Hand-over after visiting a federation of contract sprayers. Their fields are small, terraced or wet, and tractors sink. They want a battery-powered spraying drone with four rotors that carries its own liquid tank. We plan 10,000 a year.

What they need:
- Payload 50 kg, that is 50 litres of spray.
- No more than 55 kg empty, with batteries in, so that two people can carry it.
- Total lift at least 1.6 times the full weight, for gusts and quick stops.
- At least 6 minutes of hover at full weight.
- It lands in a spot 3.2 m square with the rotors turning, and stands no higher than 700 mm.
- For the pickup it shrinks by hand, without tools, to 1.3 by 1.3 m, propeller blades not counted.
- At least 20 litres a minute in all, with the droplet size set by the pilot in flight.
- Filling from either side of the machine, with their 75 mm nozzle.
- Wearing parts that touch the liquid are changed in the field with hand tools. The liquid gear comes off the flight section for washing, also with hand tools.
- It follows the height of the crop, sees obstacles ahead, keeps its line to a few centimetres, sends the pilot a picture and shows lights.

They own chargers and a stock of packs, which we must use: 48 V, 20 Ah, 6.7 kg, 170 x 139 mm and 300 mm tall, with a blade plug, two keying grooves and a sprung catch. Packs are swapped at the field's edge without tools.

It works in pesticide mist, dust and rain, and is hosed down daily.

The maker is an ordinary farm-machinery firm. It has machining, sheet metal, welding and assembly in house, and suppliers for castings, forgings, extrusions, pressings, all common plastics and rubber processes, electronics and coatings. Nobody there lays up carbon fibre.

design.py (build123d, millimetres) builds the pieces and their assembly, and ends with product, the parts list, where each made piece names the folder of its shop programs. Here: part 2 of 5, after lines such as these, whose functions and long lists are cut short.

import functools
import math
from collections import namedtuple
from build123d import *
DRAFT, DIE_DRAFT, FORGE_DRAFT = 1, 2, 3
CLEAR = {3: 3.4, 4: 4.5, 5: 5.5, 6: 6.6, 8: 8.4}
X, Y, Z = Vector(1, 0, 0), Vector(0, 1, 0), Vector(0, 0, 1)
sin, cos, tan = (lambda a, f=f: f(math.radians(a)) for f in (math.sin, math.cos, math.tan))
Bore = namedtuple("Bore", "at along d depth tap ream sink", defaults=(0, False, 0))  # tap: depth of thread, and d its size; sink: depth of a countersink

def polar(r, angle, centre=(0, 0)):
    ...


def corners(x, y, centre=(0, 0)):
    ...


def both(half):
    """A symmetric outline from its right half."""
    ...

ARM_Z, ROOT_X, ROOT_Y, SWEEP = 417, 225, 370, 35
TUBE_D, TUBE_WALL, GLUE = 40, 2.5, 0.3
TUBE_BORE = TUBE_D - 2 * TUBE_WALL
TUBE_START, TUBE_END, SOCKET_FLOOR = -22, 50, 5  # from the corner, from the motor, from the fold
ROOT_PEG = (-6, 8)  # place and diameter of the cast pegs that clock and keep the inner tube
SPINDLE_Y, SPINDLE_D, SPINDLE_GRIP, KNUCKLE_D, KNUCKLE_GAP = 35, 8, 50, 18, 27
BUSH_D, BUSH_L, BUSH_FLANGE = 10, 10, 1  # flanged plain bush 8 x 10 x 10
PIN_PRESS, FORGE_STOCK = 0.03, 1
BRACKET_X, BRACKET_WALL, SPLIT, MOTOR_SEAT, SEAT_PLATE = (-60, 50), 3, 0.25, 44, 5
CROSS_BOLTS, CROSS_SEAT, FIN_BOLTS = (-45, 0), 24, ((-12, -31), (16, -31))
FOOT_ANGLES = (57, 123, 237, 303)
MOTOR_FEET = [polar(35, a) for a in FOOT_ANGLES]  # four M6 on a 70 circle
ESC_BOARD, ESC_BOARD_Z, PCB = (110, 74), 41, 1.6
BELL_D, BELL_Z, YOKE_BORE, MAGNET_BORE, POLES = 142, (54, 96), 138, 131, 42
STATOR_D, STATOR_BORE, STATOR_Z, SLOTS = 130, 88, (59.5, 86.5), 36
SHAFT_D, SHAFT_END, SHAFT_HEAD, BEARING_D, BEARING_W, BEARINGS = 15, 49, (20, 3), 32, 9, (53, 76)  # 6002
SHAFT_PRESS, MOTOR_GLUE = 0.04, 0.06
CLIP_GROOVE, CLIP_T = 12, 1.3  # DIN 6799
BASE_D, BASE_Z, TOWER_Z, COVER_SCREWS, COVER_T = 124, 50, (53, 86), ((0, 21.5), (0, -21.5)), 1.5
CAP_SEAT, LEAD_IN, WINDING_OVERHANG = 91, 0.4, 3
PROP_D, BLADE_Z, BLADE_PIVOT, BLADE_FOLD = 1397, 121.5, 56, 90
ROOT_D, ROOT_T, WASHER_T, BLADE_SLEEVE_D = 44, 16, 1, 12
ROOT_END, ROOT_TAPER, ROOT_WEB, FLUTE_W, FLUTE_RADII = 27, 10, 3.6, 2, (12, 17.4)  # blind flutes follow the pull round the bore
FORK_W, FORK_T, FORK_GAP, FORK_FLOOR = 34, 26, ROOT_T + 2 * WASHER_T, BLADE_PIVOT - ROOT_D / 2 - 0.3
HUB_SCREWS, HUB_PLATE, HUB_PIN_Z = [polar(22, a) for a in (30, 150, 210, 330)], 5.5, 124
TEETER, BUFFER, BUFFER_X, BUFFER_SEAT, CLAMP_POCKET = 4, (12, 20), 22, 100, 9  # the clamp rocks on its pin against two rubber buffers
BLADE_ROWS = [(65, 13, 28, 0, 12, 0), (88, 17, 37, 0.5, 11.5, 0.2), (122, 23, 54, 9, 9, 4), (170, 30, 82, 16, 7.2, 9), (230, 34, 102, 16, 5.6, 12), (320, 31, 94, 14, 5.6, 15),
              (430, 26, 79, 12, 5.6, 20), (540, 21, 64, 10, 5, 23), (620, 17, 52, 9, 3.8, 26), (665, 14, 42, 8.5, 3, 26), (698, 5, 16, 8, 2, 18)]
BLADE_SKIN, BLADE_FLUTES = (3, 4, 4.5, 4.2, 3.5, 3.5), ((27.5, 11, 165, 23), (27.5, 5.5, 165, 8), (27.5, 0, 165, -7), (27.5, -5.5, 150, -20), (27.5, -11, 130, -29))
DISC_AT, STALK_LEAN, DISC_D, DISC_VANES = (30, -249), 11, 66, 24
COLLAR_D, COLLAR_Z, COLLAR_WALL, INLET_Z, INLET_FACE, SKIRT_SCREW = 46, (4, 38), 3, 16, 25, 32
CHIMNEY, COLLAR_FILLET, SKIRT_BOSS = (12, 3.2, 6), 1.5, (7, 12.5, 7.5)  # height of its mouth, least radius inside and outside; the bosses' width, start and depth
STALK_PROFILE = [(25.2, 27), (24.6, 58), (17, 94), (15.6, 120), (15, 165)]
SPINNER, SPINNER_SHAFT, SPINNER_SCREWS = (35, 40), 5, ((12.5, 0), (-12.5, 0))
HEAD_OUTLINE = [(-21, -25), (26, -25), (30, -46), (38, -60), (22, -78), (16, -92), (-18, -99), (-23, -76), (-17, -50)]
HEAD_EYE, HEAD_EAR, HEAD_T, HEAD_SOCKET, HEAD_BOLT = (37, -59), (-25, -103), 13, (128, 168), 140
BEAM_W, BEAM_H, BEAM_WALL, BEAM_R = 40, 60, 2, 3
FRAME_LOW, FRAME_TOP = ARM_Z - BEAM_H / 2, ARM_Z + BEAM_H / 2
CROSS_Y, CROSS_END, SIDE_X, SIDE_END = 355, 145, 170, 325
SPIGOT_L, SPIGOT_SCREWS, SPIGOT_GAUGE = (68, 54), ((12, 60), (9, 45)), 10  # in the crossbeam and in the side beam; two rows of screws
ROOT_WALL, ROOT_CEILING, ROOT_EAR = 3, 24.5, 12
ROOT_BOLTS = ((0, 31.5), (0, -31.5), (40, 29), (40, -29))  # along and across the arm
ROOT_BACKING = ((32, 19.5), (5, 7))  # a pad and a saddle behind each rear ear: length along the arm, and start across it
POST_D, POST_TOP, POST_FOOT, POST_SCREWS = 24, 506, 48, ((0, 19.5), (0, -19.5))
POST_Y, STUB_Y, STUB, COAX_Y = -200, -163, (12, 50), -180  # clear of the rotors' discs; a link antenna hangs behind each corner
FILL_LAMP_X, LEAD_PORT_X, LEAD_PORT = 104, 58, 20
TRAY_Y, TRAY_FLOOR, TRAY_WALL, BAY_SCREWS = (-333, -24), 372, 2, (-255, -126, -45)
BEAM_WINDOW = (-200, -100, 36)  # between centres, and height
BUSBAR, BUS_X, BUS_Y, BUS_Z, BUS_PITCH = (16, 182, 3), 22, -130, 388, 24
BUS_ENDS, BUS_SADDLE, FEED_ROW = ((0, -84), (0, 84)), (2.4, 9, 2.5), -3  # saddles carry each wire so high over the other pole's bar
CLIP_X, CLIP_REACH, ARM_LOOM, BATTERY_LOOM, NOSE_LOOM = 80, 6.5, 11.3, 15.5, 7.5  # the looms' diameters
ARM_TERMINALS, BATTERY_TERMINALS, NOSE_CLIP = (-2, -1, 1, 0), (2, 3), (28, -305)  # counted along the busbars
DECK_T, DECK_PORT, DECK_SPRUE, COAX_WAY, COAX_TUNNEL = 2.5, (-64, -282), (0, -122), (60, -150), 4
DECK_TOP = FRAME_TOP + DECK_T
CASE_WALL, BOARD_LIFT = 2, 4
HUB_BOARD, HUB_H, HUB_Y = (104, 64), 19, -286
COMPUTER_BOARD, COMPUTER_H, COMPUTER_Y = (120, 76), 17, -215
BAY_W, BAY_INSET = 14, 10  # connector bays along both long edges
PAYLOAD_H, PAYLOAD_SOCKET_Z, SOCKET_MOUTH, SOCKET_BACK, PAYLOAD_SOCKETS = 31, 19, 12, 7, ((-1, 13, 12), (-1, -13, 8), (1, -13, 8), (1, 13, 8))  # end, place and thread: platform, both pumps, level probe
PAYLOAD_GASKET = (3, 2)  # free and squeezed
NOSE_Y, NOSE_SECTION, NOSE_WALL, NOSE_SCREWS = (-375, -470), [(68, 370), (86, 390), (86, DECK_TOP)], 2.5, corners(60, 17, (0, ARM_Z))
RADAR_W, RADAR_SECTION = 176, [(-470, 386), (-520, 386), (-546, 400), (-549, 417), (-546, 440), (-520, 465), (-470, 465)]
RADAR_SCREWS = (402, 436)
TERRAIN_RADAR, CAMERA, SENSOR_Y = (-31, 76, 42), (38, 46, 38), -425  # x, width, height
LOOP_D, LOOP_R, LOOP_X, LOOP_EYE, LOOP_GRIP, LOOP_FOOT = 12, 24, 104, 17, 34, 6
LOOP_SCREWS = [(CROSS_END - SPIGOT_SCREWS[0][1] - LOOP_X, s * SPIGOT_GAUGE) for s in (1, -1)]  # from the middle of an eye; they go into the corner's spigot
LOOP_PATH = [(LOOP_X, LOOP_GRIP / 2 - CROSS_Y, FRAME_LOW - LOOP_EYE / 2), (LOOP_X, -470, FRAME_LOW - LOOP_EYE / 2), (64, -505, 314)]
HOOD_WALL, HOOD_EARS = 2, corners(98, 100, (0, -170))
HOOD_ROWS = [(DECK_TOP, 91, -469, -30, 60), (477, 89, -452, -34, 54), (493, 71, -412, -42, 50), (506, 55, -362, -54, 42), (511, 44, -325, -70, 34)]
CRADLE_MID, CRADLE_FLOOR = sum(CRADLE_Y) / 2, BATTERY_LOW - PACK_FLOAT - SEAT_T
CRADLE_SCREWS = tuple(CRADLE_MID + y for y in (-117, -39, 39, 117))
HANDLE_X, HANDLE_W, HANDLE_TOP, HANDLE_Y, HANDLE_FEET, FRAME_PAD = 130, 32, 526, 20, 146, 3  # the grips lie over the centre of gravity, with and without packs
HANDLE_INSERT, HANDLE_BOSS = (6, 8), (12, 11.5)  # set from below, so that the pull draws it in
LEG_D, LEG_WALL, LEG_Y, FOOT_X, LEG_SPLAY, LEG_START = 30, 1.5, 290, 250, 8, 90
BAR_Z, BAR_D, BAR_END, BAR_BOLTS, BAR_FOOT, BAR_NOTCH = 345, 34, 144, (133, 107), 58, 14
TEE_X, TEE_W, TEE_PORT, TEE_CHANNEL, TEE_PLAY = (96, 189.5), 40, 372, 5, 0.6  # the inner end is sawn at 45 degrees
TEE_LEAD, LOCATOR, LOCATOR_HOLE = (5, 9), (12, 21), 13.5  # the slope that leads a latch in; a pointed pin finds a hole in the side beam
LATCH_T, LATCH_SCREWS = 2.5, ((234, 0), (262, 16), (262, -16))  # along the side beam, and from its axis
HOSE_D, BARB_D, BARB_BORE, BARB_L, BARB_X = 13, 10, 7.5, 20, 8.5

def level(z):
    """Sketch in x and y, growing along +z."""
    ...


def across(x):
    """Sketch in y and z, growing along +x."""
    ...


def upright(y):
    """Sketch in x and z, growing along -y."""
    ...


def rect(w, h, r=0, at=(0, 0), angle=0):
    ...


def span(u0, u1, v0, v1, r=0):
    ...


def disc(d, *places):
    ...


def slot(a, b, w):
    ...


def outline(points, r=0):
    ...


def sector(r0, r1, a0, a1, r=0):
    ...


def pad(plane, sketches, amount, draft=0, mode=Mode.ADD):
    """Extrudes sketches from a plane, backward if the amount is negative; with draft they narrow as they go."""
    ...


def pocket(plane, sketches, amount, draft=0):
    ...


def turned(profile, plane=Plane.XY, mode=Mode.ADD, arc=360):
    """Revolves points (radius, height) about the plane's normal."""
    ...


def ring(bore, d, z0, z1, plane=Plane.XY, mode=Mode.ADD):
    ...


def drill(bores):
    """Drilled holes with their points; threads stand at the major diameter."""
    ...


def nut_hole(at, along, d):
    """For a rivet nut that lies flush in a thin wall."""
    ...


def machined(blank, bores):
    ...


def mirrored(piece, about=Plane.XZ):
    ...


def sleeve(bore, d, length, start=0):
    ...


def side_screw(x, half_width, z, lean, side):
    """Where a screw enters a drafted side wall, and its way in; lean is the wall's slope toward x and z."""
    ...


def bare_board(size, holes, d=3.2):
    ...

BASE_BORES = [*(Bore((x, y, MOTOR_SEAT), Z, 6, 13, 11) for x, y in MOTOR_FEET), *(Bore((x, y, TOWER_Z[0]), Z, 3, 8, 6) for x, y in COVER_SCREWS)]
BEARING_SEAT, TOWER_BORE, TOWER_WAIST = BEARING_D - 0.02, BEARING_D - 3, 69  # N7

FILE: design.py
@functools.cache
def motor_base_casting():
    r, (low, top), floor = STATOR_BORE / 2, TOWER_Z, BASE_Z + 2.2
    with BuildPart() as p:
        turned([(14, low), (26.5, low), (27.5, BASE_Z), (BASE_D / 2, BASE_Z), (BASE_D / 2 - 0.1, floor), (r + 1.6, floor), (r + 1.4, STATOR_Z[0]), (r + 0.9, STATOR_Z[0] + 0.5),
                (r + 0.4, top - 8), (r - 1.8, top - 8), (r - 2.6, floor), (29.5, floor), (28.5, low + 2.2), (19.9, low + 2.2), (19, top), (14, top), (13.3, TOWER_WAIST)])
        pad(level(low), [rect(13, 3, 0, polar(24.5, a), a) for a in FOOT_ANGLES], 4.5, DIE_DRAFT)
        pad(level(floor - 0.5), [rect(15, 3, 0, polar(35.5, a), a) for a in (90, 270)], 20, 1.5)
        pad(level(low), [rect(12, 2.93, 0, polar(24, a), a) for a in (90, 270)], floor + 19.5 - low, 1.5)
        pad(level(BASE_Z), disc(12, *MOTOR_FEET), MOTOR_SEAT - BASE_Z, DIE_DRAFT)
        pad(level(floor - 0.5), [slot((x, y), (1.08 * x, 1.08 * y), 11.5) for x, y in MOTOR_FEET], 6, DIE_DRAFT)
        pad(level(low + 1), disc(7.5, *COVER_SCREWS), 6, DIE_DRAFT)
        vents = [sector(r + 2.5, 59.5, a - 24, a + 24, 3) for a in range(30, 360, 60)] + [sector(30.5, 40, a - 35, a + 35, 3) for a in (0, 180)]
        pocket(level(floor), vents, -3, FORGE_DRAFT)
        for way in (1, -1):
            pocket(level(BASE_Z), disc(3.8, *MOTOR_FEET), 9 * way, -DIE_DRAFT)
    return p.part


def make_motor_base():
    with BuildPart() as p:
        add(motor_base_casting())
        ring(0, TOWER_BORE, *TOWER_Z, mode=Mode.SUBTRACT)
        ring(0, BEARING_SEAT, TOWER_Z[0], BEARINGS[0] + BEARING_W, mode=Mode.SUBTRACT)
        ring(0, BEARING_SEAT, BEARINGS[1], TOWER_Z[1], mode=Mode.SUBTRACT)
        for z, way in zip(TOWER_Z, (1, -1)):
            turned([(0, z), (BEARING_D / 2 + LEAD_IN, z), (BEARING_D / 2 + LEAD_IN - 1, z + way), (0, z + way)], mode=Mode.SUBTRACT)
        ring(STATOR_BORE - MOTOR_GLUE, STATOR_BORE + 8, STATOR_Z[0], TOWER_Z[1], mode=Mode.SUBTRACT)
        drill(BASE_BORES)
    return p.part


def make_bearing_cover():
    with BuildPart() as p:
        pad(level(TOWER_Z[0]), [disc(38), slot(*COVER_SCREWS, 8)], -COVER_T, 3)
        pad(level(TOWER_Z[0]), disc(32), -6.5, 3)
        pocket(level(TOWER_Z[0]), disc(29), -5, 3)
        pocket(level(TOWER_Z[0]), disc(CLEAR[3], *COVER_SCREWS), -COVER_T)
    return p.part


def make_stator():
    """Bought wound and impregnated."""
    z0, z1 = STATOR_Z
    with BuildPart() as p:
        ring(STATOR_BORE, STATOR_BORE + 9, z0, z1)
        ring(STATOR_D - 5, STATOR_D, z0, z1)
        pad(level(z0 - WINDING_OVERHANG), [rect(15, 7.6, 0, polar(55.5, a), a) for a in range(5, 360, 360 // SLOTS)], z1 - z0 + 2 * WINDING_OVERHANG)
    return p.part


def make_magnet_ring():
    """The bought rotor: a steel yoke with its magnets bonded in."""
    with BuildPart() as p:
        ring(YOKE_BORE, BELL_D, BELL_Z[0], CAP_SEAT)
        pad(level(STATOR_Z[0]), [rect(4, 8, 0, polar(MAGNET_BORE / 2 + 2, 360 * k / POLES), 360 * k / POLES) for k in range(POLES)], STATOR_Z[1] - STATOR_Z[0])
    return p.part


CAP_BORES = [Bore((x, y, BELL_Z[1]), -Z, 5, 12, 10) for x, y in HUB_SCREWS]


@functools.cache
def bell_cap_casting():
    top, r = BELL_Z[1], BELL_D / 2
    with BuildPart() as p:
        turned([(6.9, top), (r - 3, top), (r - 0.1, top - 1.5), (r, CAP_SEAT - 0.4), (YOKE_BORE / 2 + 0.5, CAP_SEAT - 0.4), (YOKE_BORE / 2 + 0.4, CAP_SEAT - 3.5), (r - 4.5, CAP_SEAT - 3.5),
                (r - 5, top - 2.5), (13, top - 2.5), (12.6, TOWER_Z[1] + 1), (10.2, TOWER_Z[1] + 1), (10, TOWER_Z[1]), (6.5, TOWER_Z[1])])
        pad(level(top - 2), [rect(55, 3, 0, polar(39.5, a), a) for a in range(30, 360, 60)], -3.5, FORGE_DRAFT)
        pad(level(top - 2), [disc(10, *HUB_SCREWS), *(slot((x / 2, y / 2), (x, y), 6) for x, y in HUB_SCREWS)], -6.5, FORGE_DRAFT)
        pocket(level(top), [sector(36, 62, a - 19, a + 19, 4) for a in range(0, 360, 60)], -2.6, FORGE_DRAFT)
    return p.part


def make_bell_cap():
    with BuildPart() as p:
        add(bell_cap_casting())
        ring(YOKE_BORE - MOTOR_GLUE, BELL_D + 2, CAP_SEAT - 5, CAP_SEAT, mode=Mode.SUBTRACT)
        ring(0, SHAFT_D - SHAFT_PRESS, TOWER_Z[1], BELL_Z[1], mode=Mode.SUBTRACT)
        drill(CAP_BORES)
    return p.part


def shaft_profile(stock=0):
    r, head, top = SHAFT_D / 2 + stock, SHAFT_HEAD[0] / 2, BELL_Z[1] + SHAFT_HEAD[1]
    return [(0, SHAFT_END), (SHAFT_D / 2 - 0.6, SHAFT_END), (r, SHAFT_END + 0.6 + stock), (r, BELL_Z[1]), (head, BELL_Z[1]), (head, top), (0, top)]


def make_motor_shaft():
    with BuildPart() as p:
        turned(shaft_profile())
        ring(CLIP_GROOVE, SHAFT_D + 1, BEARINGS[0] - CLIP_T - 0.05, BEARINGS[0], mode=Mode.SUBTRACT)
        ring(SHAFT_D - 0.6, SHAFT_D + 1, BELL_Z[1] - 1.1, BELL_Z[1], mode=Mode.SUBTRACT)  # grinding relief
    return p.part


# ---------------------------------------------------------------- propeller

HUB_W, EAR_HALF = 27, FORK_W / 2 + BUSH_FLANGE + 0.05
HUB_FLOOR = round(BLADE_Z - FORK_T / 2 - (HUB_W / 2 - 0.1) * tan(TEETER), 2)  # its edges end the rocking
BUFFERS = ((BUFFER_X, 0), (-BUFFER_X, 0))


@functools.cache
def hub_bracket_forging():
    with BuildPart() as p:
        pad(level(BELL_Z[1]), rect(HUB_W, SPINDLE_GRIP + 6, 4), HUB_PIN_Z + 12 - BELL_Z[1], FORGE_DRAFT)
        pad(upright(40), disc(24, (0, HUB_PIN_Z)) + span(-20, 20, 90, HUB_PIN_Z + 2), 80, mode=Mode.INTERSECT)
        for depth in (HUB_PLATE, -FORGE_STOCK):
            pad(level(BELL_Z[1]), disc(63), depth, FORGE_DRAFT)
        pocket(across(-20), outline(both([(EAR_HALF - 3, HUB_FLOOR + 1), (EAR_HALF - 1, 145)]), 3), 40)
    return p.part


def make_hub_bracket():
    with BuildPart() as p:
        add(hub_bracket_forging())
        pocket(level(BELL_Z[1]), disc(70), -2)
        pocket(level(HUB_FLOOR), rect(40, 2 * EAR_HALF), 40)
        pocket(level(BUFFER_SEAT), disc(BUFFER[0], *BUFFERS), 3)
        for s in (1, -1):
            pocket(upright(s * SPINDLE_GRIP / 2), disc(16, (0, HUB_PIN_Z)), -s * 5)
        ring(0, SHAFT_HEAD[0] + 0.1, BELL_Z[1], BELL_Z[1] + SHAFT_HEAD[1], mode=Mode.SUBTRACT)  # centres on the shaft's head and holds it down
        drill([Bore((0, SPINDLE_GRIP / 2, HUB_PIN_Z), -Y, SPINDLE_D, SPINDLE_GRIP), *(Bore((x, y, BELL_Z[1]), Z, CLEAR[5], HUB_PLATE) for x, y in HUB_SCREWS)])
    return p.part


@functools.cache
def blade_clamp_forging():
    with BuildPart() as p:
        for way, more in ((1, 0), (-1, FORGE_STOCK)):
            pad(level(0), slot((-BLADE_PIVOT, 0), (BLADE_PIVOT, 0), FORK_W - 1), way * FORK_T / 2, FORGE_DRAFT)
            pad(level(0), rect(HUB_W + 2, FORK_W + 3, 3), way * (FORK_T / 2 + more), FORGE_DRAFT)
            pocket(level(way * (FORK_T / 2 + more)), [rect(18, 22, 5, at) for at in BUFFERS], -way * (CLAMP_POCKET + more), 7)
    return p.part


def make_blade_clamp():
    with BuildPart() as p:
        add(blade_clamp_forging())
        pocket(level(-FORK_T / 2), rect(40, 40), -2)
        for s in (1, -1):
            pocket(across(s * FORK_FLOOR), rect(50, FORK_GAP), s * 50)
            pocket(upright(s * FORK_W / 2), rect(40, 40), -s * 5)
            pocket(level(0), disc(SPINDLE_D + 0.1, (s * BLADE_PIVOT, 0)), FORK_T)
        drill([Bore((0, FORK_W / 2, HUB_PIN_Z - BLADE_Z), -Y, BUSH_D, FORK_W), *(Bore((s * BLADE_PIVOT, 0, -FORK_T / 2), Z, 8, 9, 7) for s in (1, -1))])
    return p.part


def make_hub_buffer():
    d, height = BUFFER
    with BuildPart() as p:
        turned([(0, 0), (d / 2, 0), (d / 2, height - 3), (d / 2 - 1.5, height), (0, height)])
    return p.part


def blade_point(row, t, side=0):
    """A point of a cambered aerofoil with a blunt trailing edge: t along the chord; side 1 above, -1 below, 0 on the mean line."""
    radius, lead, chord, pitch, thick, height = row
    half = thick / 2 * math.sqrt(1 - (1 - t) ** 14) * (1 - t ** 4) + 0.45 * t
    up = 0.014 * pitch * chord * t * (1 - t) + side * half
    return Vector(radius - BLADE_PIVOT, lead - t * chord * cos(pitch) - up * sin(pitch), height - t * chord * sin(pitch) + up * cos(pitch))


def blade_section(row):
    steps = (0, 0.02, 0.08, 0.2, 0.4, 0.6, 0.8, 1)
    upper, lower = (Edge.make_spline([blade_point(row, t, side) for t in steps], parameters=[math.sqrt(t) for t in steps]) for side in (1, -1))
    return Wire([upper, Edge.make_line(blade_point(row, 1, 1), blade_point(row, 1, -1)), lower])


def blade_underside(row):
    """All that lies under a section's upper face."""
    upper = Edge.make_spline([blade_point(row, t, 1) for t in (0.01, 0.08, 0.2, 0.4, 0.6, 0.8, 1)], parameters=list(range(7)))
    a, b = upper @ 0, upper @ 1
    return Wire([upper, *Wire.make_polygon([b, b - Z * 30, a - Z * 30, a], close=False).edges()])


def hairpin(r, end):
    """Round the pivot, and along two tangents toward the shank."""
    x, y = polar(r, 90 - ROOT_TAPER)
    with BuildLine(mode=Mode.PRIVATE) as line:
        ThreePointArc((x, y), (-r, 0), (x, -y))
        for s in (1, -1):
            Line((x, s * y), (end, s * (y - (end - x) * tan(ROOT_TAPER))))
    return line.wire()


def root_flutes(side):
    """They stop at a web, so the melt doesn't part and knit across the pull"""
    flutes = [*(Face(hairpin(r, ROOT_END - 3).offset_2d(FLUTE_W / 2)) for r in FLUTE_RADII), slot((10.5, 0), (19, 0), FLUTE_W), *(slot((7.8, 6.4 * s), (ROOT_END - 3, 2.7 * s), FLUTE_W) for s in (1, -1))]
    with BuildPart(mode=Mode.PRIVATE) as p:
        pad(level(side * (ROOT_T / 2 + 1)), flutes, -side * ((ROOT_T - ROOT_WEB) / 2 + 1), DRAFT)
    return p.solids()


def shank_flutes():
    """Core out the thick shank from below"""
    a, flare = FLUTE_W / 2 + 0.2, 0.028
    with BuildPart(mode=Mode.PRIVATE) as p:
        pad(level(-9), [outline([(x - a, y - a), (u, v - b), (u, v + b), (x - a, y + a)], a - 0.3) for x, y, u, v in BLADE_FLUTES for b in [a + flare * (u - x)]], 26, DRAFT)
        add(Solid.make_loft([Pos(0, 0, -skin) * blade_underside(row) for skin, row in zip(BLADE_SKIN, BLADE_ROWS)]), mode=Mode.INTERSECT)
    return p.solids()


def blade_body():
    with BuildPart(mode=Mode.PRIVATE) as p:
        root = Face(hairpin(ROOT_D / 2, ROOT_END).close())
        for way in (1, -1):
            pad(level(0), root.fillet_2d(3, root.vertices().group_by(Axis.X)[-1]), way * ROOT_T / 2, DRAFT)
        pocket(level(-ROOT_T), disc(BLADE_SLEEVE_D + 0.2), 2 * ROOT_T)
        add(Solid.make_loft([blade_section(row) for row in BLADE_ROWS]))
    return p.part


@functools.cache
def make_blade_ccw():
    """The eye takes 5.5 kN at full speed."""
    with BuildPart() as p:
        add(blade_body())
        add([*root_flutes(1), *root_flutes(-1), *shank_flutes()], mode=Mode.SUBTRACT)
    return p.part


def make_blade_washer():
    return sleeve(BLADE_SLEEVE_D + 0.2, 30, WASHER_T)


def make_blade_cw():
    return mirrored(make_blade_ccw())


# ---------------------------------------------------------------- atomiser

STALK_PLANE = Plane(origin=(DISC_AT[0], 0, DISC_AT[1]), x_dir=(cos(STALK_LEAN), 0, sin(STALK_LEAN)), z_dir=(-sin(STALK_LEAN), 0, cos(STALK_LEAN)))
STALK_BOLT = tuple(STALK_PLANE.from_local_coords((0, 0, HEAD_BOLT)))[::2]
HEAD_SEAT, EAR_T = 19.5, 5


@functools.cache
def make_stalk_head_left():
    """Half of the shell that grips the motor bracket's fin and the top of the stalk; its round knuckle is rigid"""
    face, (h0, h1) = upright(SPLIT), HEAD_SOCKET
    with BuildPart() as p:
        turned([(0, h0 - 2), (18.5, h0), (18.5, h1), (0, h1 + 3)], STALK_PLANE)
        pad(face, rect(300, 400), -30, mode=Mode.INTERSECT)
        side = outline(HEAD_OUTLINE, 6)
        pad(face, [side, disc(28, HEAD_EYE)], SPLIT - HEAD_T, DIE_DRAFT)
        pad(face, slot(HEAD_EAR, (HEAD_EAR[0] + 9, HEAD_EAR[1] + 2), 12), SPLIT - EAR_T, DIE_DRAFT)
        pad(upright(12), disc(11, STALK_BOLT), 12 - HEAD_SEAT, DIE_DRAFT)
        pocket(face, [Face(side.wire().offset_2d(-2.5)), disc(23, HEAD_EYE)], SPLIT - HEAD_T + 2.5, DIE_DRAFT)
        turned([(0, h0 - 5), (15.55, h0 - 5), (15, h1 - 2.8), (0, h1 - 0.5)], STALK_PLANE, Mode.SUBTRACT)
        pad(upright(HEAD_T - 2), disc(9, *FIN_BOLTS), HEAD_T - 2 - SPLIT - BRACKET_WALL, DRAFT)
        pocket(upright(0), span(-32, 36, -39, -20), -SPLIT - BRACKET_WALL, DIE_DRAFT)
        pocket(upright(HEAD_T), disc(16, HEAD_EYE), 0.8, 10)
        pocket(upright(0), disc(CLEAR[4], *FIN_BOLTS, HEAD_EAR, STALK_BOLT), -30)
    return p.part


def make_stalk_head_right():
    return mirrored(make_stalk_head_left())


SKIRT_SCREWS = [side_screw(0, 25.1, SKIRT_SCREW, (0, DRAFT), s) for s in (1, -1)]
STALK_BORES = [Bore((0, 15.4, HEAD_BOLT), -Y, CLEAR[4], 32), *(Bore(at, along, 3.2, 3.5) for at, along in SKIRT_SCREWS)]
COLLAR_BORES = [Bore((-INLET_FACE, 0, INLET_Z), X, 12, 13, 11), *(Bore(at + along * 2.5, along, 3, 7.8, 6.3) for at, along in SKIRT_SCREWS),
                *(Bore((*at, COLLAR_Z[1]), -Z, CLEAR[3], COLLAR_WALL + 1) for at in SPINNER_SCREWS)]


@functools.cache
def stalk_moulding():
    with BuildPart() as p:
        turned([*STALK_PROFILE, *((r - 2.45, h) for r, h in reversed(STALK_PROFILE))])
    return p.part


def make_stalk():
    return machined(stalk_moulding(), STALK_BORES)


@functools.cache
def feed_collar_casting():
    """Carries the disc's motor and passes its heat to the liquid, which runs down inside it, round a chimney that keeps it off the shaft."""
    r, (z0, z1), w = COLLAR_D / 2, COLLAR_Z, COLLAR_WALL
    (mouth, bore, outside), (width, start, depth), roof, slope = CHIMNEY, SKIRT_BOSS, z1 - w, tan(DIE_DRAFT)
    with BuildPart() as p:
        pad(level(z0), disc(COLLAR_D), z1 - z0, DRAFT)
        pad(level(z0), span(-INLET_FACE, -15, -8.3, 8.3, 1.5), 21.5, DRAFT)
        pad(level(z0), [rect(5, 2.4, 0, polar(r - 0.3, a), a) for a in (0, 45, 135, 225, 315)], 21, DRAFT)
        turned([(r - w, z0), (r - w - (roof - z0) * slope, roof), (outside + (roof - mouth) * slope, roof), (outside, mouth), (bore + (z1 - mouth) * slope, mouth), (bore, z1), (0, z1), (0, z0)],
               mode=Mode.SUBTRACT)
        fillet(p.edges().filter_by_position(Axis.Z, roof - 0.1, roof + 0.1).filter_by(GeomType.CIRCLE), COLLAR_FILLET)
        pad(level(roof + 0.5), [span(-width / 2, width / 2, s * start, s * (r - 1.2), 1) for s in (1, -1)], -depth, DIE_DRAFT)
    return p.part


def make_feed_collar():
    return machined(feed_collar_casting(), COLLAR_BORES)


def d_shape(d, flat):
    return disc(d) & span(-d, flat, -d, d)


def make_spray_disc():
    r = DISC_D / 2
    with BuildPart() as p:
        turned([(0, -4), (4.6, -4), (4.8, -2), (r, -2), (r, -0.8), (r - 4, 0), (9, 0), (4.8, 2), (4.6, 6), (0, 6)])
        pad(level(-0.9), [rect(17, 1.2, 0, polar(r - 9, a), a) for a in range(0, 360, 360 // DISC_VANES)], 2.9, DIE_DRAFT)
        pocket(level(6), d_shape(SPINNER_SHAFT + 0.06, 2.03), -8)
        pocket(level(0), disc(CLEAR[3]), -5)
    return p.part


def make_atomiser_motor():
    with BuildPart() as p:
        ring(0, SPINNER[0], COLLAR_Z[1], COLLAR_Z[1] + SPINNER[1])
        ring(0, SPINNER_SHAFT + 0.06, COLLAR_Z[1], COLLAR_Z[1] + 30, mode=Mode.SUBTRACT)
        pocket(level(COLLAR_Z[1]), disc(3, *SPINNER_SCREWS), 7)
    return p.part


def make_atomiser_shaft():
    with BuildPart() as p:
        ring(0, SPINNER_SHAFT, 7, COLLAR_Z[1] + 30)
        pad(level(-2), d_shape(SPINNER_SHAFT, 2), 9)
        ring(0, 3, -2, 6, mode=Mode.SUBTRACT)
    return p.part


ELBOW_REACH, ELBOW_TOP = 11, 36


def make_valve_elbow():
    """Push-in elbow with a non-drip valve; its thread points along -z."""
    with BuildPart() as p:
        turned([(0, -7), (6, -7), (6, 0), (8, 0), (8, 3), (6.5, 3), (6.5, ELBOW_REACH), (0, ELBOW_REACH)])
        up = Plane((0, 0, ELBOW_REACH), z_dir=X)
        turned([(0, -8), (6, -8), (7.5, -6), (7.5, 14), (9, 16), (9, ELBOW_TOP), (0, ELBOW_TOP)], up)
        ring(0, 7, -7, ELBOW_REACH, mode=Mode.SUBTRACT)
        ring(0, BARB_BORE, -4.5, ELBOW_TOP, up, Mode.SUBTRACT)
    return p.part


# ---------------------------------------------------------------- frame

ARM_PLANE = Plane.XY.rotated((0, 0, SWEEP))


def on_arm(s, t):
    return tuple(ARM_PLANE.from_local_coords((s, t)))[:2]


CORNER_X, CORNER_Y = SIDE_X - ROOT_X, CROSS_Y - ROOT_Y  # the beams' axes, from the corner
SPIGOT_HOLES = [*((CROSS_END - ROOT_X - d, CORNER_Y + s * SPIGOT_GAUGE) for d in SPIGOT_SCREWS[0] for s in (1, -1)),
                *((CORNER_X + s * SPIGOT_GAUGE, SIDE_END - ROOT_Y - d) for d in SPIGOT_SCREWS[1] for s in (1, -1))]


def root_plan(wall):
    """Body and the two spigots of a corner, each less a wall."""
    x, y, h = CROSS_END - ROOT_X, SIDE_END - ROOT_Y, BEAM_W / 2
    body = outline([(x, CORNER_Y - h), (CORNER_X - h, CORNER_Y - h), (CORNER_X - h, y), (CORNER_X + h, y), on_arm(-12, -26), on_arm(25, -26), on_arm(25, 26), on_arm(-24, 26),
                    (CORNER_X + h - 6, CORNER_Y + h), (x, CORNER_Y + h)])
    h -= BEAM_WALL + 0.1 + wall
    return (Face(body.wire().offset_2d(-wall, kind=Kind.INTERSECTION)) if wall else body,
            [span(x - SPIGOT_L[0] - wall, x + 1.5 + 2 * wall, CORNER_Y - h, CORNER_Y + h), span(CORNER_X - h, CORNER_X + h, y - SPIGOT_L[1] - wall, y + 1.5 + 2 * wall)])

def root_body(wall):
    (body, spigots), ceiling = root_plan(wall), wall and ROOT_CEILING + ROOT_WALL - wall
    with BuildPart(mode=Mode.PRIVATE) as p:
        pad(level(SPLIT), body, (ceiling or BEAM_H / 2) - SPLIT, 1.5)
        pad(level(SPLIT), spigots, (ceiling or BEAM_H / 2 - BEAM_WALL - 0.1) - SPLIT, DIE_DRAFT)
    return p.part


def lamp_notch(more=0):
    with BuildPart(mode=Mode.PRIVATE) as p:
        pad(level(0), rect(17 + 2 * more, 12, 0, (FILL_LAMP_X - ROOT_X, CORNER_Y + BEAM_W / 2 - 4)), 8.5 + more, DIE_DRAFT)
    return p.part


@functools.cache
def arm_root_casting():
    """Half of a corner: it plugs into both beams, clamps and pegs the inner arm, and leads its cables into the side beam."""
    along, flat = Plane(origin=(0, 0, 0), x_dir=Z, z_dir=ARM_PLANE.x_dir), ARM_PLANE.offset(SPLIT)
    with BuildPart() as p:
        pad(flat, [span(45, 51, -40, 40), span(29, 33.5, -40, 40)], 31, 1.5)
        ring(0, BEAM_H, 20, 52, along, Mode.INTERSECT)
        ring(0, TUBE_D + 6, 23, 47, along)
        pad(flat, rect(200, 200), 40, mode=Mode.INTERSECT)
        add(root_body(0))
        pad(flat, [slot((s, t), (s, t * 0.7), 15) for s, t in ROOT_BOLTS], ROOT_EAR - SPLIT, DIE_DRAFT)
        add(root_body(ROOT_WALL), mode=Mode.SUBTRACT)
        roof = BEAM_H / 2 - 1
        with BuildPart() as saddle:
            pad(ARM_PLANE.offset(roof), [span(-21, -13, s * 3, s * 28) for s in (1, -1)], SPLIT - roof, DIE_DRAFT)
            for length, start in ROOT_BACKING:
                pad(ARM_PLANE.offset(roof), [span(s - length / 2, s + length / 2, math.copysign(start, t), t) for s, t in ROOT_BOLTS[:2]], SPLIT - roof, DIE_DRAFT)
            add(root_body(1.2), mode=Mode.INTERSECT)
        pad(level(roof - BEAM_WALL), disc(10.5, *SPIGOT_HOLES), -7, DIE_DRAFT)
        ring(0, TUBE_D, TUBE_START - 1, 52, along, Mode.SUBTRACT)
        pad(ARM_PLANE.offset(ROOT_CEILING + 1), disc(ROOT_PEG[1] + 0.3, (ROOT_PEG[0], 0)), TUBE_BORE / 2 - ROOT_CEILING - 1.5, DIE_DRAFT)
        add(lamp_notch(), mode=Mode.SUBTRACT)
    return p.part


def root_bores(side):
    """The upper half is drilled for the four bolts, the lower one tapped."""
    top = BEAM_H / 2
    return [*(Bore((*on_arm(*at), ROOT_EAR), -Z, CLEAR[5], ROOT_EAR) if side > 0 else Bore((*on_arm(*at), -SPLIT), -Z, 5, 16, 14.5) for at in ROOT_BOLTS),
            *(Bore((*at, side * (top - BEAM_WALL)), Z * -side, 5, 12, 10) for at in SPIGOT_HOLES), Bore((CORNER_X, LEG_Y - ROOT_Y, side * (top - BEAM_WALL)), Z * -side, LOCATOR_HOLE + 1, 5)]


def make_arm_root_drilled():
    return machined(arm_root_casting(), root_bores(1))


def make_arm_root_tapped():
    return machined(mirrored(arm_root_casting(), Plane.XY), root_bores(-1))


def wall_hole(at, along, d):
    return Bore(at, along, d, BEAM_WALL + 1)


def joint_holes(axis, end, screws):
    return [wall_hole(axis * (s * (end - d)) + axis.cross(Z) * side + Z * (k * BEAM_H / 2), Z * -k, CLEAR[5]) for d in screws for s, side in corners(1, SPIGOT_GAUGE) for k in (1, -1)]


REAR_BEAM_BORES = joint_holes(X, CROSS_END, SPIGOT_SCREWS[0])
LOOP_EYES = [Pos(s * LOOP_X, -CROSS_Y, FRAME_LOW) * Rot(0, 0, 90 - 90 * s) for s in (1, -1)]
FRONT_BEAM_BORES = [*REAR_BEAM_BORES, *(nut_hole((x, -BEAM_W / 2, z - ARM_Z), Y, 5) for x, z in NOSE_SCREWS),
                    *(wall_hole((s * FILL_LAMP_X, -BEAM_W / 2, 0), Y, 12) for s in (1, -1)), *(wall_hole((s * LEAD_PORT_X, 0, BEAM_H / 2), -Z, LEAD_PORT) for s in (1, -1))]
# The side beam is alike above and below, so that it serves both sides turned over.
SIDE_BEAM_BORES = [*joint_holes(Y, SIDE_END, SPIGOT_SCREWS[1]), *(nut_hole((0, y, k * BEAM_H / 2), Z * -k, 4) for y in BAY_SCREWS + CRADLE_SCREWS for k in (1, -1)),
                   *(nut_hole((BEAM_W / 2, s * y, z), -X, 5) for s in (1, -1) for y, z in LATCH_SCREWS),
                   *(wall_hole((0, y, z), Z * -math.copysign(1, z), LOCATOR_HOLE) for y, z in corners(LEG_Y, BEAM_H / 2))]


def beam(plane, half):
    with BuildPart(mode=Mode.PRIVATE) as p:
        pad(plane.offset(-half), rect(BEAM_W, BEAM_H, BEAM_R) - rect(BEAM_W - 2 * BEAM_WALL, BEAM_H - 2 * BEAM_WALL, BEAM_R - BEAM_WALL), 2 * half)
    return p.part


def make_front_crossbeam():
    return machined(beam(Plane.YZ, CROSS_END), FRONT_BEAM_BORES)


def make_rear_crossbeam():
    return machined(beam(Plane.YZ, CROSS_END), REAR_BEAM_BORES)


def make_side_beam():
    with BuildPart() as p:
        add(beam(Plane.XZ, SIDE_END))
        pocket(across(0), slot((BEAM_WINDOW[0], 0), (BEAM_WINDOW[1], 0), BEAM_WINDOW[2]), -BEAM_W)
        drill(SIDE_BEAM_BORES)
    return p.part


def make_antenna_post():
    r, h = POST_D / 2, POST_TOP - DECK_TOP
    with BuildPart() as p:
        turned([(POST_FOOT / 2, 0), (POST_FOOT / 2 - 0.1, 3.5), (17.2, 6.8), (14, 15), (r + 0.7, 22), (r, h - 1), (r - 1, h), (0, h), (0, h - 2), (r - 2, h - 2), (r - 1.3, 21), (12, 13), (14.6, 5), (15.2, 0)])
        pocket(level(20), disc(6.7, *POST_SCREWS), -17, DRAFT)
        pocket(level(0), disc(CLEAR[3], *POST_SCREWS), 4)
    return p.part


ANTENNA_FOOT = POST_TOP - DECK_TOP - 43


def make_antenna():
    with BuildPart() as p:
        ring(0, 18, ANTENNA_FOOT, POST_TOP - DECK_TOP - 2)
    return p.part


def make_link_antenna():
    """It hangs by its stud; the lead leaves the side of its base."""
    r, length = STUB[0] / 2, STUB[1]
    with BuildPart() as p:
        turned([(0, 12), (2, 12), (2.5, 11.5), (2.5, 0), (r, 0), (r, -14), (r - 1, -16), (r - 1.5, 2 - length), (r - 3.5, -length), (0, -length)])
    return p.part


def make_fill_lamp():
    with BuildPart() as p:
        turned([(0, -10), (5.3, -10), (6.8, -BEAM_WALL), (6.25, -BEAM_WALL), (6.25, 0), (7.5, 0), (7.5, 1.5), (5.5, 3), (3, 4), (0, 4.3)])
    return p.part


# ---------------------------------------------------------------- centre bay

def case_posts(board):
    return corners(board[0] / 2 - 5, board[1] / 2 - 5)


def case_ears(board):
    return [(s * (board[0] / 2 + 9), 0) for s in (1, -1)]


def case_bays(board, wall=0):
    return [rect(board[0] - 26 + 2 * wall, BAY_W + 2 * wall, 2 + wall, (0, s * (board[1] / 2 - BAY_INSET))) for s in (1, -1)]


def board_case(board, height, draft, bays=True):
    """An upturned tray with two ears: the board hangs on four posts, and its sockets stand in two deep bays."""
    w, h, low = board[0] + 6, board[1] + 6, BOARD_LIFT + PCB
    with BuildPart(mode=Mode.PRIVATE) as p:
        pad(level(0), rect(w, h, 6), height, draft)
        fillet(p.faces().sort_by(Axis.Z)[-1].edges(), 2)
        pad(level(0), slot(*case_ears(board), 14), 3, draft)
        pocket(level(0), rect(w - 2 * CASE_WALL, h - 2 * CASE_WALL, 4), height - CASE_WALL, draft)
        pad(level(height - 1), disc(7 if bays else 5.8, *case_posts(board)), low + 1 - height, draft)
        if bays:
            pad(level(height - 1), [span(13 - board[0] / 2 - 2, board[0] / 2 - 13 + 2, s * (board[1] / 2 - BAY_INSET - BAY_W / 2 - 2), s * (board[1] / 2 + 1.6), 1) for s in (1, -1)], low + 2 - height, draft)
            pocket(level(height), case_bays(board), low - height, draft)
    return p.part


def moulded_case(height, bays):
    with BuildPart() as p:
        add(board_case(HUB_BOARD, height, DRAFT, bays))
        pocket(level(BOARD_LIFT), disc(2.3, *case_posts(HUB_BOARD)), 11)
        pocket(level(0), disc(CLEAR[4], *case_ears(HUB_BOARD)), 3)
    return p.part


def make_hub_case():
    return moulded_case(HUB_H, True)


PAYLOAD_BORES = [Bore((s * (HUB_BOARD[0] / 2 + 3 - PAYLOAD_SOCKET_Z * tan(DRAFT)), y, PAYLOAD_SOCKET_Z), Vector(-s * cos(DRAFT), 0, -sin(DRAFT)), d + 0.2, CASE_WALL + 1) for s, y, d in PAYLOAD_SOCKETS]


def make_payload_case():
    """It stands in the spray, so it is closed, with sealed sockets in its ends and a gasket under its rim."""
    return machined(moulded_case(PAYLOAD_H, False), PAYLOAD_BORES)


PAYLOAD_SEAL = rect(HUB_BOARD[0] + 8, HUB_BOARD[1] + 8, 7) + slot(*case_ears(HUB_BOARD), 14) - disc(CLEAR[4], *case_ears(HUB_BOARD))


def make_payload_gasket():
    with BuildPart() as p:
        pad(level(0), PAYLOAD_SEAL, PAYLOAD_GASKET[0])
    return p.part


def panel_socket(d):
    """Its flange bears on the case through an O-ring, and its nut stands inside."""
    with BuildPart() as p:
        turned([(0, -CASE_WALL - SOCKET_BACK), (d / 2, -CASE_WALL - SOCKET_BACK), (d / 2, SOCKET_MOUTH), (0, SOCKET_MOUTH)])
        pad(level(0), outline(polar(0.58 * (d + 3), a) for a in range(0, 360, 60)), 3)
    return p.part


def socket_nut(d):
    with BuildPart() as p:
        pad(level(0), outline(polar(0.58 * (d + 2), a) for a in range(0, 360, 60)) - disc(d), 3)
    return p.part


COMPUTER_BORES = [*(Bore((x, y, BOARD_LIFT + PCB), Z, 3, 9, 7.2) for x, y in case_posts(COMPUTER_BOARD)), *(Bore((x, y, 0), Z, CLEAR[4], 3) for x, y in case_ears(COMPUTER_BOARD))]


@functools.cache
def computer_case_casting():
    with BuildPart() as p:
        add(board_case(COMPUTER_BOARD, COMPUTER_H, DIE_DRAFT))
        pad(level(COMPUTER_H - 0.5), [rect(COMPUTER_BOARD[0] - 4, 2.4, 0, (0, y)) for y in range(-18, 19, 6)], 11, DIE_DRAFT)
    return p.part


def make_computer_case():
    return machined(computer_case_casting(), COMPUTER_BORES)


def make_hub_board():
    return bare_board(HUB_BOARD, case_posts(HUB_BOARD))


def make_payload_board():
    return bare_board(HUB_BOARD, case_posts(HUB_BOARD))


def make_computer_board():
    return bare_board(COMPUTER_BOARD, case_posts(COMPUTER_BOARD))


BUS_PLACES = [(s * BUS_X, BUS_Y + s * BUS_PITCH / 4) for s in (-1, 1)]  # plus, minus
BUS_STUDS = [(0, k * BUS_PITCH) for k in range(-3, 4)]
BUS_SADDLES = [(s * BUS_X + side * (BUSBAR[0] / 2 + 1.5), BUS_Y + (row - s / 4) * BUS_PITCH) for row in ARM_TERMINALS + BATTERY_TERMINALS for s in [(-1) ** row] for side in (1, -1)]
TRAY_HALF, BAY_HALF = TEE_X[0] + TRAY_FLOOR - BAR_Z - 1, SIDE_X - BEAM_W / 2


def clip_place(x, y, z, turn, loom):
    """Where a cable clip's screw stands, so that its loom passes over x, y."""
    return Pos(x, y, z) * Rot(0, 0, turn) * Pos(0, -CLIP_REACH - loom / 2, 0)


ARM_CLIPS, BATTERY_CLIPS = ([clip_place(CLIP_X * (-1) ** k, BUS_Y + k * BUS_PITCH, BUS_Z, 0, loom) for k in rows] for rows, loom in ((ARM_TERMINALS, ARM_LOOM), (BATTERY_TERMINALS, BATTERY_LOOM)))
NOSE_CLIPS = [clip_place(s * NOSE_CLIP[0], NOSE_CLIP[1], DECK_TOP, -90 * s, NOSE_LOOM) for s in (1, -1)]


def cable_clip(loom):
    with BuildPart() as p:
        pad(level(0), span(-5, 5, -5, CLIP_REACH + loom / 2, 1) - disc(CLEAR[4]), 2)
        pad(across(-5), disc(loom + 2, (CLIP_REACH + loom / 2, loom / 2 + 1.1)), 10)
        pocket(across(-5), disc(loom, (CLIP_REACH + loom / 2, loom / 2 + 1.1)), 10)
    return p.part


def grommet(hole, length=0, wall=BEAM_WALL, lip=5):
    """Lines a round or oblong hole in a wall, which lies under z = 0."""
    def shape(more):
        return slot((-length / 2, 0), (length / 2, 0), hole + more) if length else disc(hole + more)

    with BuildPart() as p:
        pad(level(0), shape(lip), 1.5)
        pad(level(0), shape(0), -wall)
        pad(level(-wall), shape(1.2), -1.5)
        pocket(level(2), shape(-4), -8)
    return p.part


def busbar_flat():
    return rect(*BUSBAR[:2], 3) - disc(CLEAR[4], *BUS_ENDS) - disc(5, *BUS_STUDS)


def make_busbar():
    with BuildPart() as p:
        pad(level(0), busbar_flat(), BUSBAR[2])
    return p.part


FUSE_HOLDER, FUSE_TAB = (36, 14, 16), 1


def make_feed_fuse():
    """Its tab lies under a terminal nut, and its lead leaves the side."""
    length, width, height = FUSE_HOLDER
    with BuildPart() as p:
        pad(level(0), slot((0, 0), (12, 0), 11) - disc(CLEAR[5]), FUSE_TAB)
        pad(level(0), span(9, length, -width / 2, width / 2, 2), height)
    return p.part


def make_centre_tray():
    """A pan under the side beams, with a bulkhead toward the batteries."""
    (y0, y1), w = TRAY_Y, TRAY_WALL
    floor, rim = TRAY_FLOOR + w, FRAME_LOW - w
    bus_posts = [(x + u, y + v) for x, y in BUS_PLACES for u, v in BUS_ENDS]
    posts = [*bus_posts, *((x, HUB_Y + y) for x, y in case_ears(HUB_BOARD)), *(tuple(clip.position)[:2] for clip in ARM_CLIPS + BATTERY_CLIPS)]
    with BuildPart() as p:
        pad(level(FRAME_LOW), span(-TRAY_HALF, TRAY_HALF, y0, y1, 10), TRAY_FLOOR - FRAME_LOW, 3)
        pad(level(FRAME_LOW), span(-SIDE_X - 10, SIDE_X + 10, BAY_SCREWS[0] - 11, y1 - 10, 8), -w, 3)
        pocket(level(FRAME_LOW), span(w - TRAY_HALF, TRAY_HALF - w, y0 + w, y1 - w, 8), floor - FRAME_LOW, 3)
        pad(level(floor - 1), span(-86, 86, y1 - 7, y1 - 3.6), FRAME_TOP - floor, 0.6)
        pad(level(floor - 1), [rect(*BUS_SADDLE[:2], 0, at) for at in BUS_SADDLES], BUS_Z + BUSBAR[2] + BUS_SADDLE[2] - floor + 1, DRAFT)
        pad(level(floor - 1), [rect(2 * TRAY_HALF - 3, 1.6, 0, (0, y)) for y in (-236, -160, -90)], 5, DRAFT)
        pad(level(floor - 1), disc(9, *posts), BUS_Z - floor + 1, DRAFT)
        pocket(level(BUS_Z), disc(3.4, *posts), floor + 1 - BUS_Z)
        pocket(level(floor), disc(4, *((s * (TRAY_HALF - 14), y) for s in (1, -1) for y in (-322, -228, -152, -82))), -w)  # drains
        pocket(level(rim), disc(CLEAR[4], *((s * SIDE_X, y) for s in (1, -1) for y in BAY_SCREWS)), w)
    return p.part


COMPUTER_EARS = [(0, COMPUTER_Y + x) for x, _ in case_ears(COMPUTER_BOARD)]
DECK_BOSSES = [*HOOD_EARS, *COMPUTER_EARS, *(tuple(clip.position)[:2] for clip in NOSE_CLIPS)]


POST_BOSSES = [(s * ROOT_X + x, POST_Y + y) for s in (1, -1) for x, y in POST_SCREWS]
HANDLE_FRONT, HANDLE_REAR = ([(s * HANDLE_X, HANDLE_Y + k * HANDLE_FEET) for s in (1, -1)] for k in (-1, 1))


def coax_tunnels(wall=0):
    """The antennas' leads cross the side beams in them."""
    with BuildPart(mode=Mode.PRIVATE) as p:
        pad(level(FRAME_TOP), [rect(BEAM_W + 24 + 2 * wall, 13 + 2 * wall, 2 + wall, (s * SIDE_X, COAX_Y)) for s in (1, -1)], COAX_TUNNEL + wall, 3)
    return p.solids()


def make_deck():
    """Carries the computer and the handles' front feet, and the antennas on two ribbed ears."""
    (y0, y1), edge, ear = TRAY_Y, SIDE_X + 10, (POST_Y - 32, STUB_Y + 14)
    tip, foot = ROOT_X + POST_FOOT / 2 + 2, HANDLE_Y - HANDLE_FEET
    with BuildPart() as p:
        pad(level(FRAME_TOP), outline(both([(BAY_HALF + 4, y0 - 4), (BAY_HALF + 4, -272), (edge, -272), (edge, ear[0] - 14), (tip, ear[0]), (tip, ear[1]), (edge, ear[1] + 14), (edge, y1)]), 5), DECK_T, 3)
        pad(level(FRAME_TOP + 1), [*(rect(2 * TRAY_HALF - 4, 1.6, 0, (0, y)) for y in (-315, -215, -110)), *(span(x - 0.8, x + 0.8, y0 + 3, y1 - 10) for x in (-40, 40))], -6, DRAFT)
        pad(level(DECK_TOP - 1), [span(s * (BAY_HALF + 2), s * (tip - 6), y - 1, y + 1) for s in (1, -1) for y in (ear[0] + 3, ear[1] - 3)], 5, DRAFT)
        pad(level(DECK_TOP - 1), [rect(HANDLE_W + 4, 40, 6, (x, y + 10)) for x, y in HANDLE_FRONT], FRAME_TOP + 4 - DECK_TOP, 3)
        pad(level(DECK_TOP - 1), [span(s * (BAY_HALF + 1), s * (edge - 2), foot - 18, foot + 26) for s in (1, -1)], FRAME_PAD + 1, 3)
        pad(level(FRAME_TOP), [rect(36, 28, 3, at) for at in HANDLE_FRONT], -2, 3)
        pad(level(FRAME_TOP + 1), disc(9, *DECK_BOSSES), -12.5, DRAFT)
        pad(level(FRAME_TOP), disc(HANDLE_BOSS[0], *HANDLE_FRONT), -HANDLE_BOSS[1], DRAFT)
        pad(level(FRAME_TOP + 1), disc(7, *POST_BOSSES), -7, DRAFT)
        pad(level(DECK_TOP), disc(5.2, DECK_SPRUE), COAX_TUNNEL, DRAFT)
        add(coax_tunnels(DECK_T))
        add(coax_tunnels(), mode=Mode.SUBTRACT)
        pocket(level(DECK_TOP), disc(3.4, *DECK_BOSSES), -12.5)
        pocket(level(DECK_TOP), disc(9.5, (SIDE_X, BAY_SCREWS[1]), (-SIDE_X, BAY_SCREWS[1])), FRAME_PAD, -3)
        pocket(level(FRAME_TOP + 7), [disc(CLEAR[4], *((s * SIDE_X, y) for s in (1, -1) for y in BAY_SCREWS)), rect(24, 36, 8, DECK_PORT), disc(2.3, *POST_BOSSES), disc(HANDLE_INSERT[0], *HANDLE_FRONT),
                                      *(disc(d, (x, y), (-x, y)) for d, x, y in ((14, *COAX_WAY), (12, ROOT_X, POST_Y), (CLEAR[5], ROOT_X, STUB_Y)))], -20)
    return p.part


# ---------------------------------------------------------------- nose and hood

NOSE_FLOOR = Plane(origin=(0, SENSOR_Y, NOSE_SECTION[0][1] + (SENSOR_Y - NOSE_Y[1]) * tan(DRAFT)), x_dir=X, z_dir=(0, -sin(DRAFT), cos(DRAFT)))
SENSOR_EARS, SENSOR_LEAD = (-33, 33), 14
RADAR_FIXINGS = [(Vector(s * (NOSE_SECTION[1][0] - 9 * tan(DRAFT)), NOSE_Y[1] + 9, z), Vector(-s * cos(DRAFT), -sin(DRAFT), 0)) for s in (1, -1) for z in RADAR_SCREWS]
NOSE_BORES = [*(Bore(at, along, CLEAR[4], NOSE_WALL + 1) for at, along in RADAR_FIXINGS),
              *(Bore(NOSE_FLOOR.from_local_coords((x, y)), NOSE_FLOOR.z_dir, 2.3, 9) for x in (TERRAIN_RADAR[0], CAMERA[0]) for y in SENSOR_EARS),
              *(Bore(NOSE_FLOOR.from_local_coords((x + SENSOR_LEAD, 0)), NOSE_FLOOR.z_dir, 14, 4) for x in (TERRAIN_RADAR[0], CAMERA[0]))]


def nose_body(wall):
    section = Face(outline(both(NOSE_SECTION), 8).wire().offset_2d(-wall)) if wall else outline(both(NOSE_SECTION), 8)
    with BuildPart(mode=Mode.PRIVATE) as p:
        pad(upright(NOSE_Y[1]), section, NOSE_Y[1] - NOSE_Y[0] + wall, DRAFT)
    return p.part


def nose_notch(more=0):
    with BuildPart(mode=Mode.PRIVATE) as p:
        pad(level(DECK_TOP - 6), outline(both([(25 + more, NOSE_Y[1] - 10), (22 + more, NOSE_Y[0] - 14 + more)]), 8), 9)
    return p.part


@functools.cache
def nose_frame_moulding():
    low = NOSE_SECTION[0][1]
    with BuildPart() as p:
        add(nose_body(0))
        add([nose_body(NOSE_WALL), nose_notch()], mode=Mode.SUBTRACT)
        with BuildPart() as ribs:
            pad(upright(NOSE_Y[0] - 1), [span(x - 5.2, x + 5.2, low - 4, low + 7.8) for x in (TERRAIN_RADAR[0], CAMERA[0])], 90, DRAFT)
            add(nose_body(1), mode=Mode.INTERSECT)
        pocket(upright(NOSE_Y[0]), disc(CLEAR[5], *NOSE_SCREWS), NOSE_WALL)
    return p.part


def make_nose_frame():
    return machined(nose_frame_moulding(), NOSE_BORES)


def make_radar():
    with BuildPart() as p:
        pad(across(-RADAR_W / 2), outline(RADAR_SECTION, 9), RADAR_W)
        fillet([e for f in p.faces().filter_by(Plane.YZ) for e in f.edges()], 3)
        pocket(across(-RADAR_W / 2), rect(4, 4, 0, RADAR_SECTION[3], 45), RADAR_W)
        pocket(upright(NOSE_Y[1] - 6), rect(RADAR_W - 28, 12, 3, (0, RADAR_SECTION[0][1])), 80)  # leaves a foot at each lower corner
        inside = NOSE_SECTION[1][0] - NOSE_WALL - 0.05
        pad(upright(NOSE_Y[1]), [span(s * (inside - 10), s * inside, RADAR_SCREWS[0] - 6, RADAR_SCREWS[1] + 5) for s in (1, -1)], -16, DRAFT)
        drill([Bore(at + along * NOSE_WALL, along, 4, 10) for at, along in RADAR_FIXINGS])
    return p.part


def sensor_body(width, height):
    with BuildPart(mode=Mode.PRIVATE) as p:
        pad(level(0), rect(width, 54, 8), -height, DIE_DRAFT)
        fillet(p.faces().sort_by(Axis.Z)[0].edges(), 4)
        pad(level(0), slot(*((0, y) for y in SENSOR_EARS), 13) - disc(3.2, *((0, y) for y in SENSOR_EARS)), -3)
    return p.part


def make_terrain_radar():
    with BuildPart() as p:
        add(sensor_body(*TERRAIN_RADAR[1:]))
        pad(upright(-24), [rect(40, 26, 3, (8, -22)), rect(11, 26, 3, (-22, -22))], 5)
    return p.part


def make_camera():
    with BuildPart() as p:
        add(sensor_body(*CAMERA[1:]))
        turned([(0, 0), (11, 0), (11, 9), (8.5, 9), (7, 6), (0, 7.5)], Plane((-3, -20, -22), z_dir=-Y))
    return p.part


def bent_tube(points, d, wall, radius):
    with BuildPart() as p:
        with BuildLine() as path:
            FilletPolyline(*points, radius=radius)
        sweep(Plane(points[0], z_dir=Vector(points[1]) - Vector(points[0])) * (disc(d) - disc(d - 2 * wall)), path.wire())
    return p.part


LOOP_POINTS = [*LOOP_PATH, *((-x, y, z) for x, y, z in reversed(LOOP_PATH))]
LOOP_BORES = [Bore((x, y, 0), -Z, CLEAR[5], LOOP_FOOT + 1) for x, y in LOOP_SCREWS]


def make_guard_loop():
    return bent_tube(LOOP_POINTS, LOOP_D, LEG_WALL, LOOP_R)


def loop_eye_section():
    """In z and x. An end of the loop is bonded into the eye."""
    centre = (-LOOP_EYE / 2, 0)
    return disc(LOOP_EYE, centre) + span(0, -LOOP_FOOT, 0, LOOP_SCREWS[0][0] - 8) - disc(LOOP_D + GLUE, centre)


def make_loop_eye():
    with BuildPart() as p:
        pad(Plane.ZX.offset(-LOOP_GRIP / 2), loop_eye_section(), LOOP_GRIP)
        drill(LOOP_BORES)
    return p.part


def hood_body(wall):
    """Lofted upward through plans with a tapered nose."""
    plans = []
    for k, (z, half, front, rear, nose) in enumerate(HOOD_ROWS):
        inset, drop = (wall, 0) if k == 0 else (wall, 0.6 * wall) if k == 1 else (0.6 * wall, wall)
        plans.append(level(z - drop) * outline(both([(nose - inset, front + inset), (half - inset, front + inset + 1.6 * (half - nose)), (half - inset, rear - inset)]), 12 - inset).wire())
    return Solid.make_loft(plans, ruled=True)


def hood_intakes():
    with BuildPart(mode=Mode.PRIVATE) as p:
        for s in (1, -1):
            pad(level(500), outline([(s * 64, -461), (s * 92, -416), (s * 77, -396), (s * 52, -418)], 2.5), -33, DRAFT)
    return p.part


def hood_outlet(more=0):
    """Air and water leave under the rear wall"""
    with BuildPart(mode=Mode.PRIVATE) as p:
        pad(level(DECK_TOP - 1), rect(120 + 2 * more, 10, 0, (0, HOOD_ROWS[0][3])), 11 + more, 3)
    return p.part


def make_hood():
    with BuildPart() as p:
        add(hood_body(0))
        pad(level(DECK_TOP), [slot((x, y), (x * 0.9, y), 14) for x, y in HOOD_EARS], 3, 3)
        add([hood_body(HOOD_WALL), hood_intakes(), hood_outlet()], mode=Mode.SUBTRACT)
        pocket(level(DECK_TOP), disc(CLEAR[4], *HOOD_EARS), 3)
    return p.part


# ---------------------------------------------------------------- battery bay

CRADLE_SLOTS = [(CRADLE_MID + 30 * i, z) for i in range(-4, 5) for z in (249, 335)]
CRADLE_SLOT = (22, 52)  # width, and length between centres
CRADLE_TIES, CRADLE_SEAM_Z = [(-134, CRADLE_MID + y) for y in (-105, 0, 105)], CRADLE_FLOOR - 11
TIE_HOLES = [(x + dx, y) for x, y in CRADLE_TIES for dx in (-6, 6)]


def folded(plane, points, t, r, length):
    """Sheet along a line through its middle."""
    with BuildPart(mode=Mode.PRIVATE) as p:
        with BuildSketch(plane):
            with BuildLine():
                FilletPolyline(*points, radius=r + t / 2)
            trace(line_width=t)
        extrude(amount=length, dir=plane.z_dir)
    return p.part
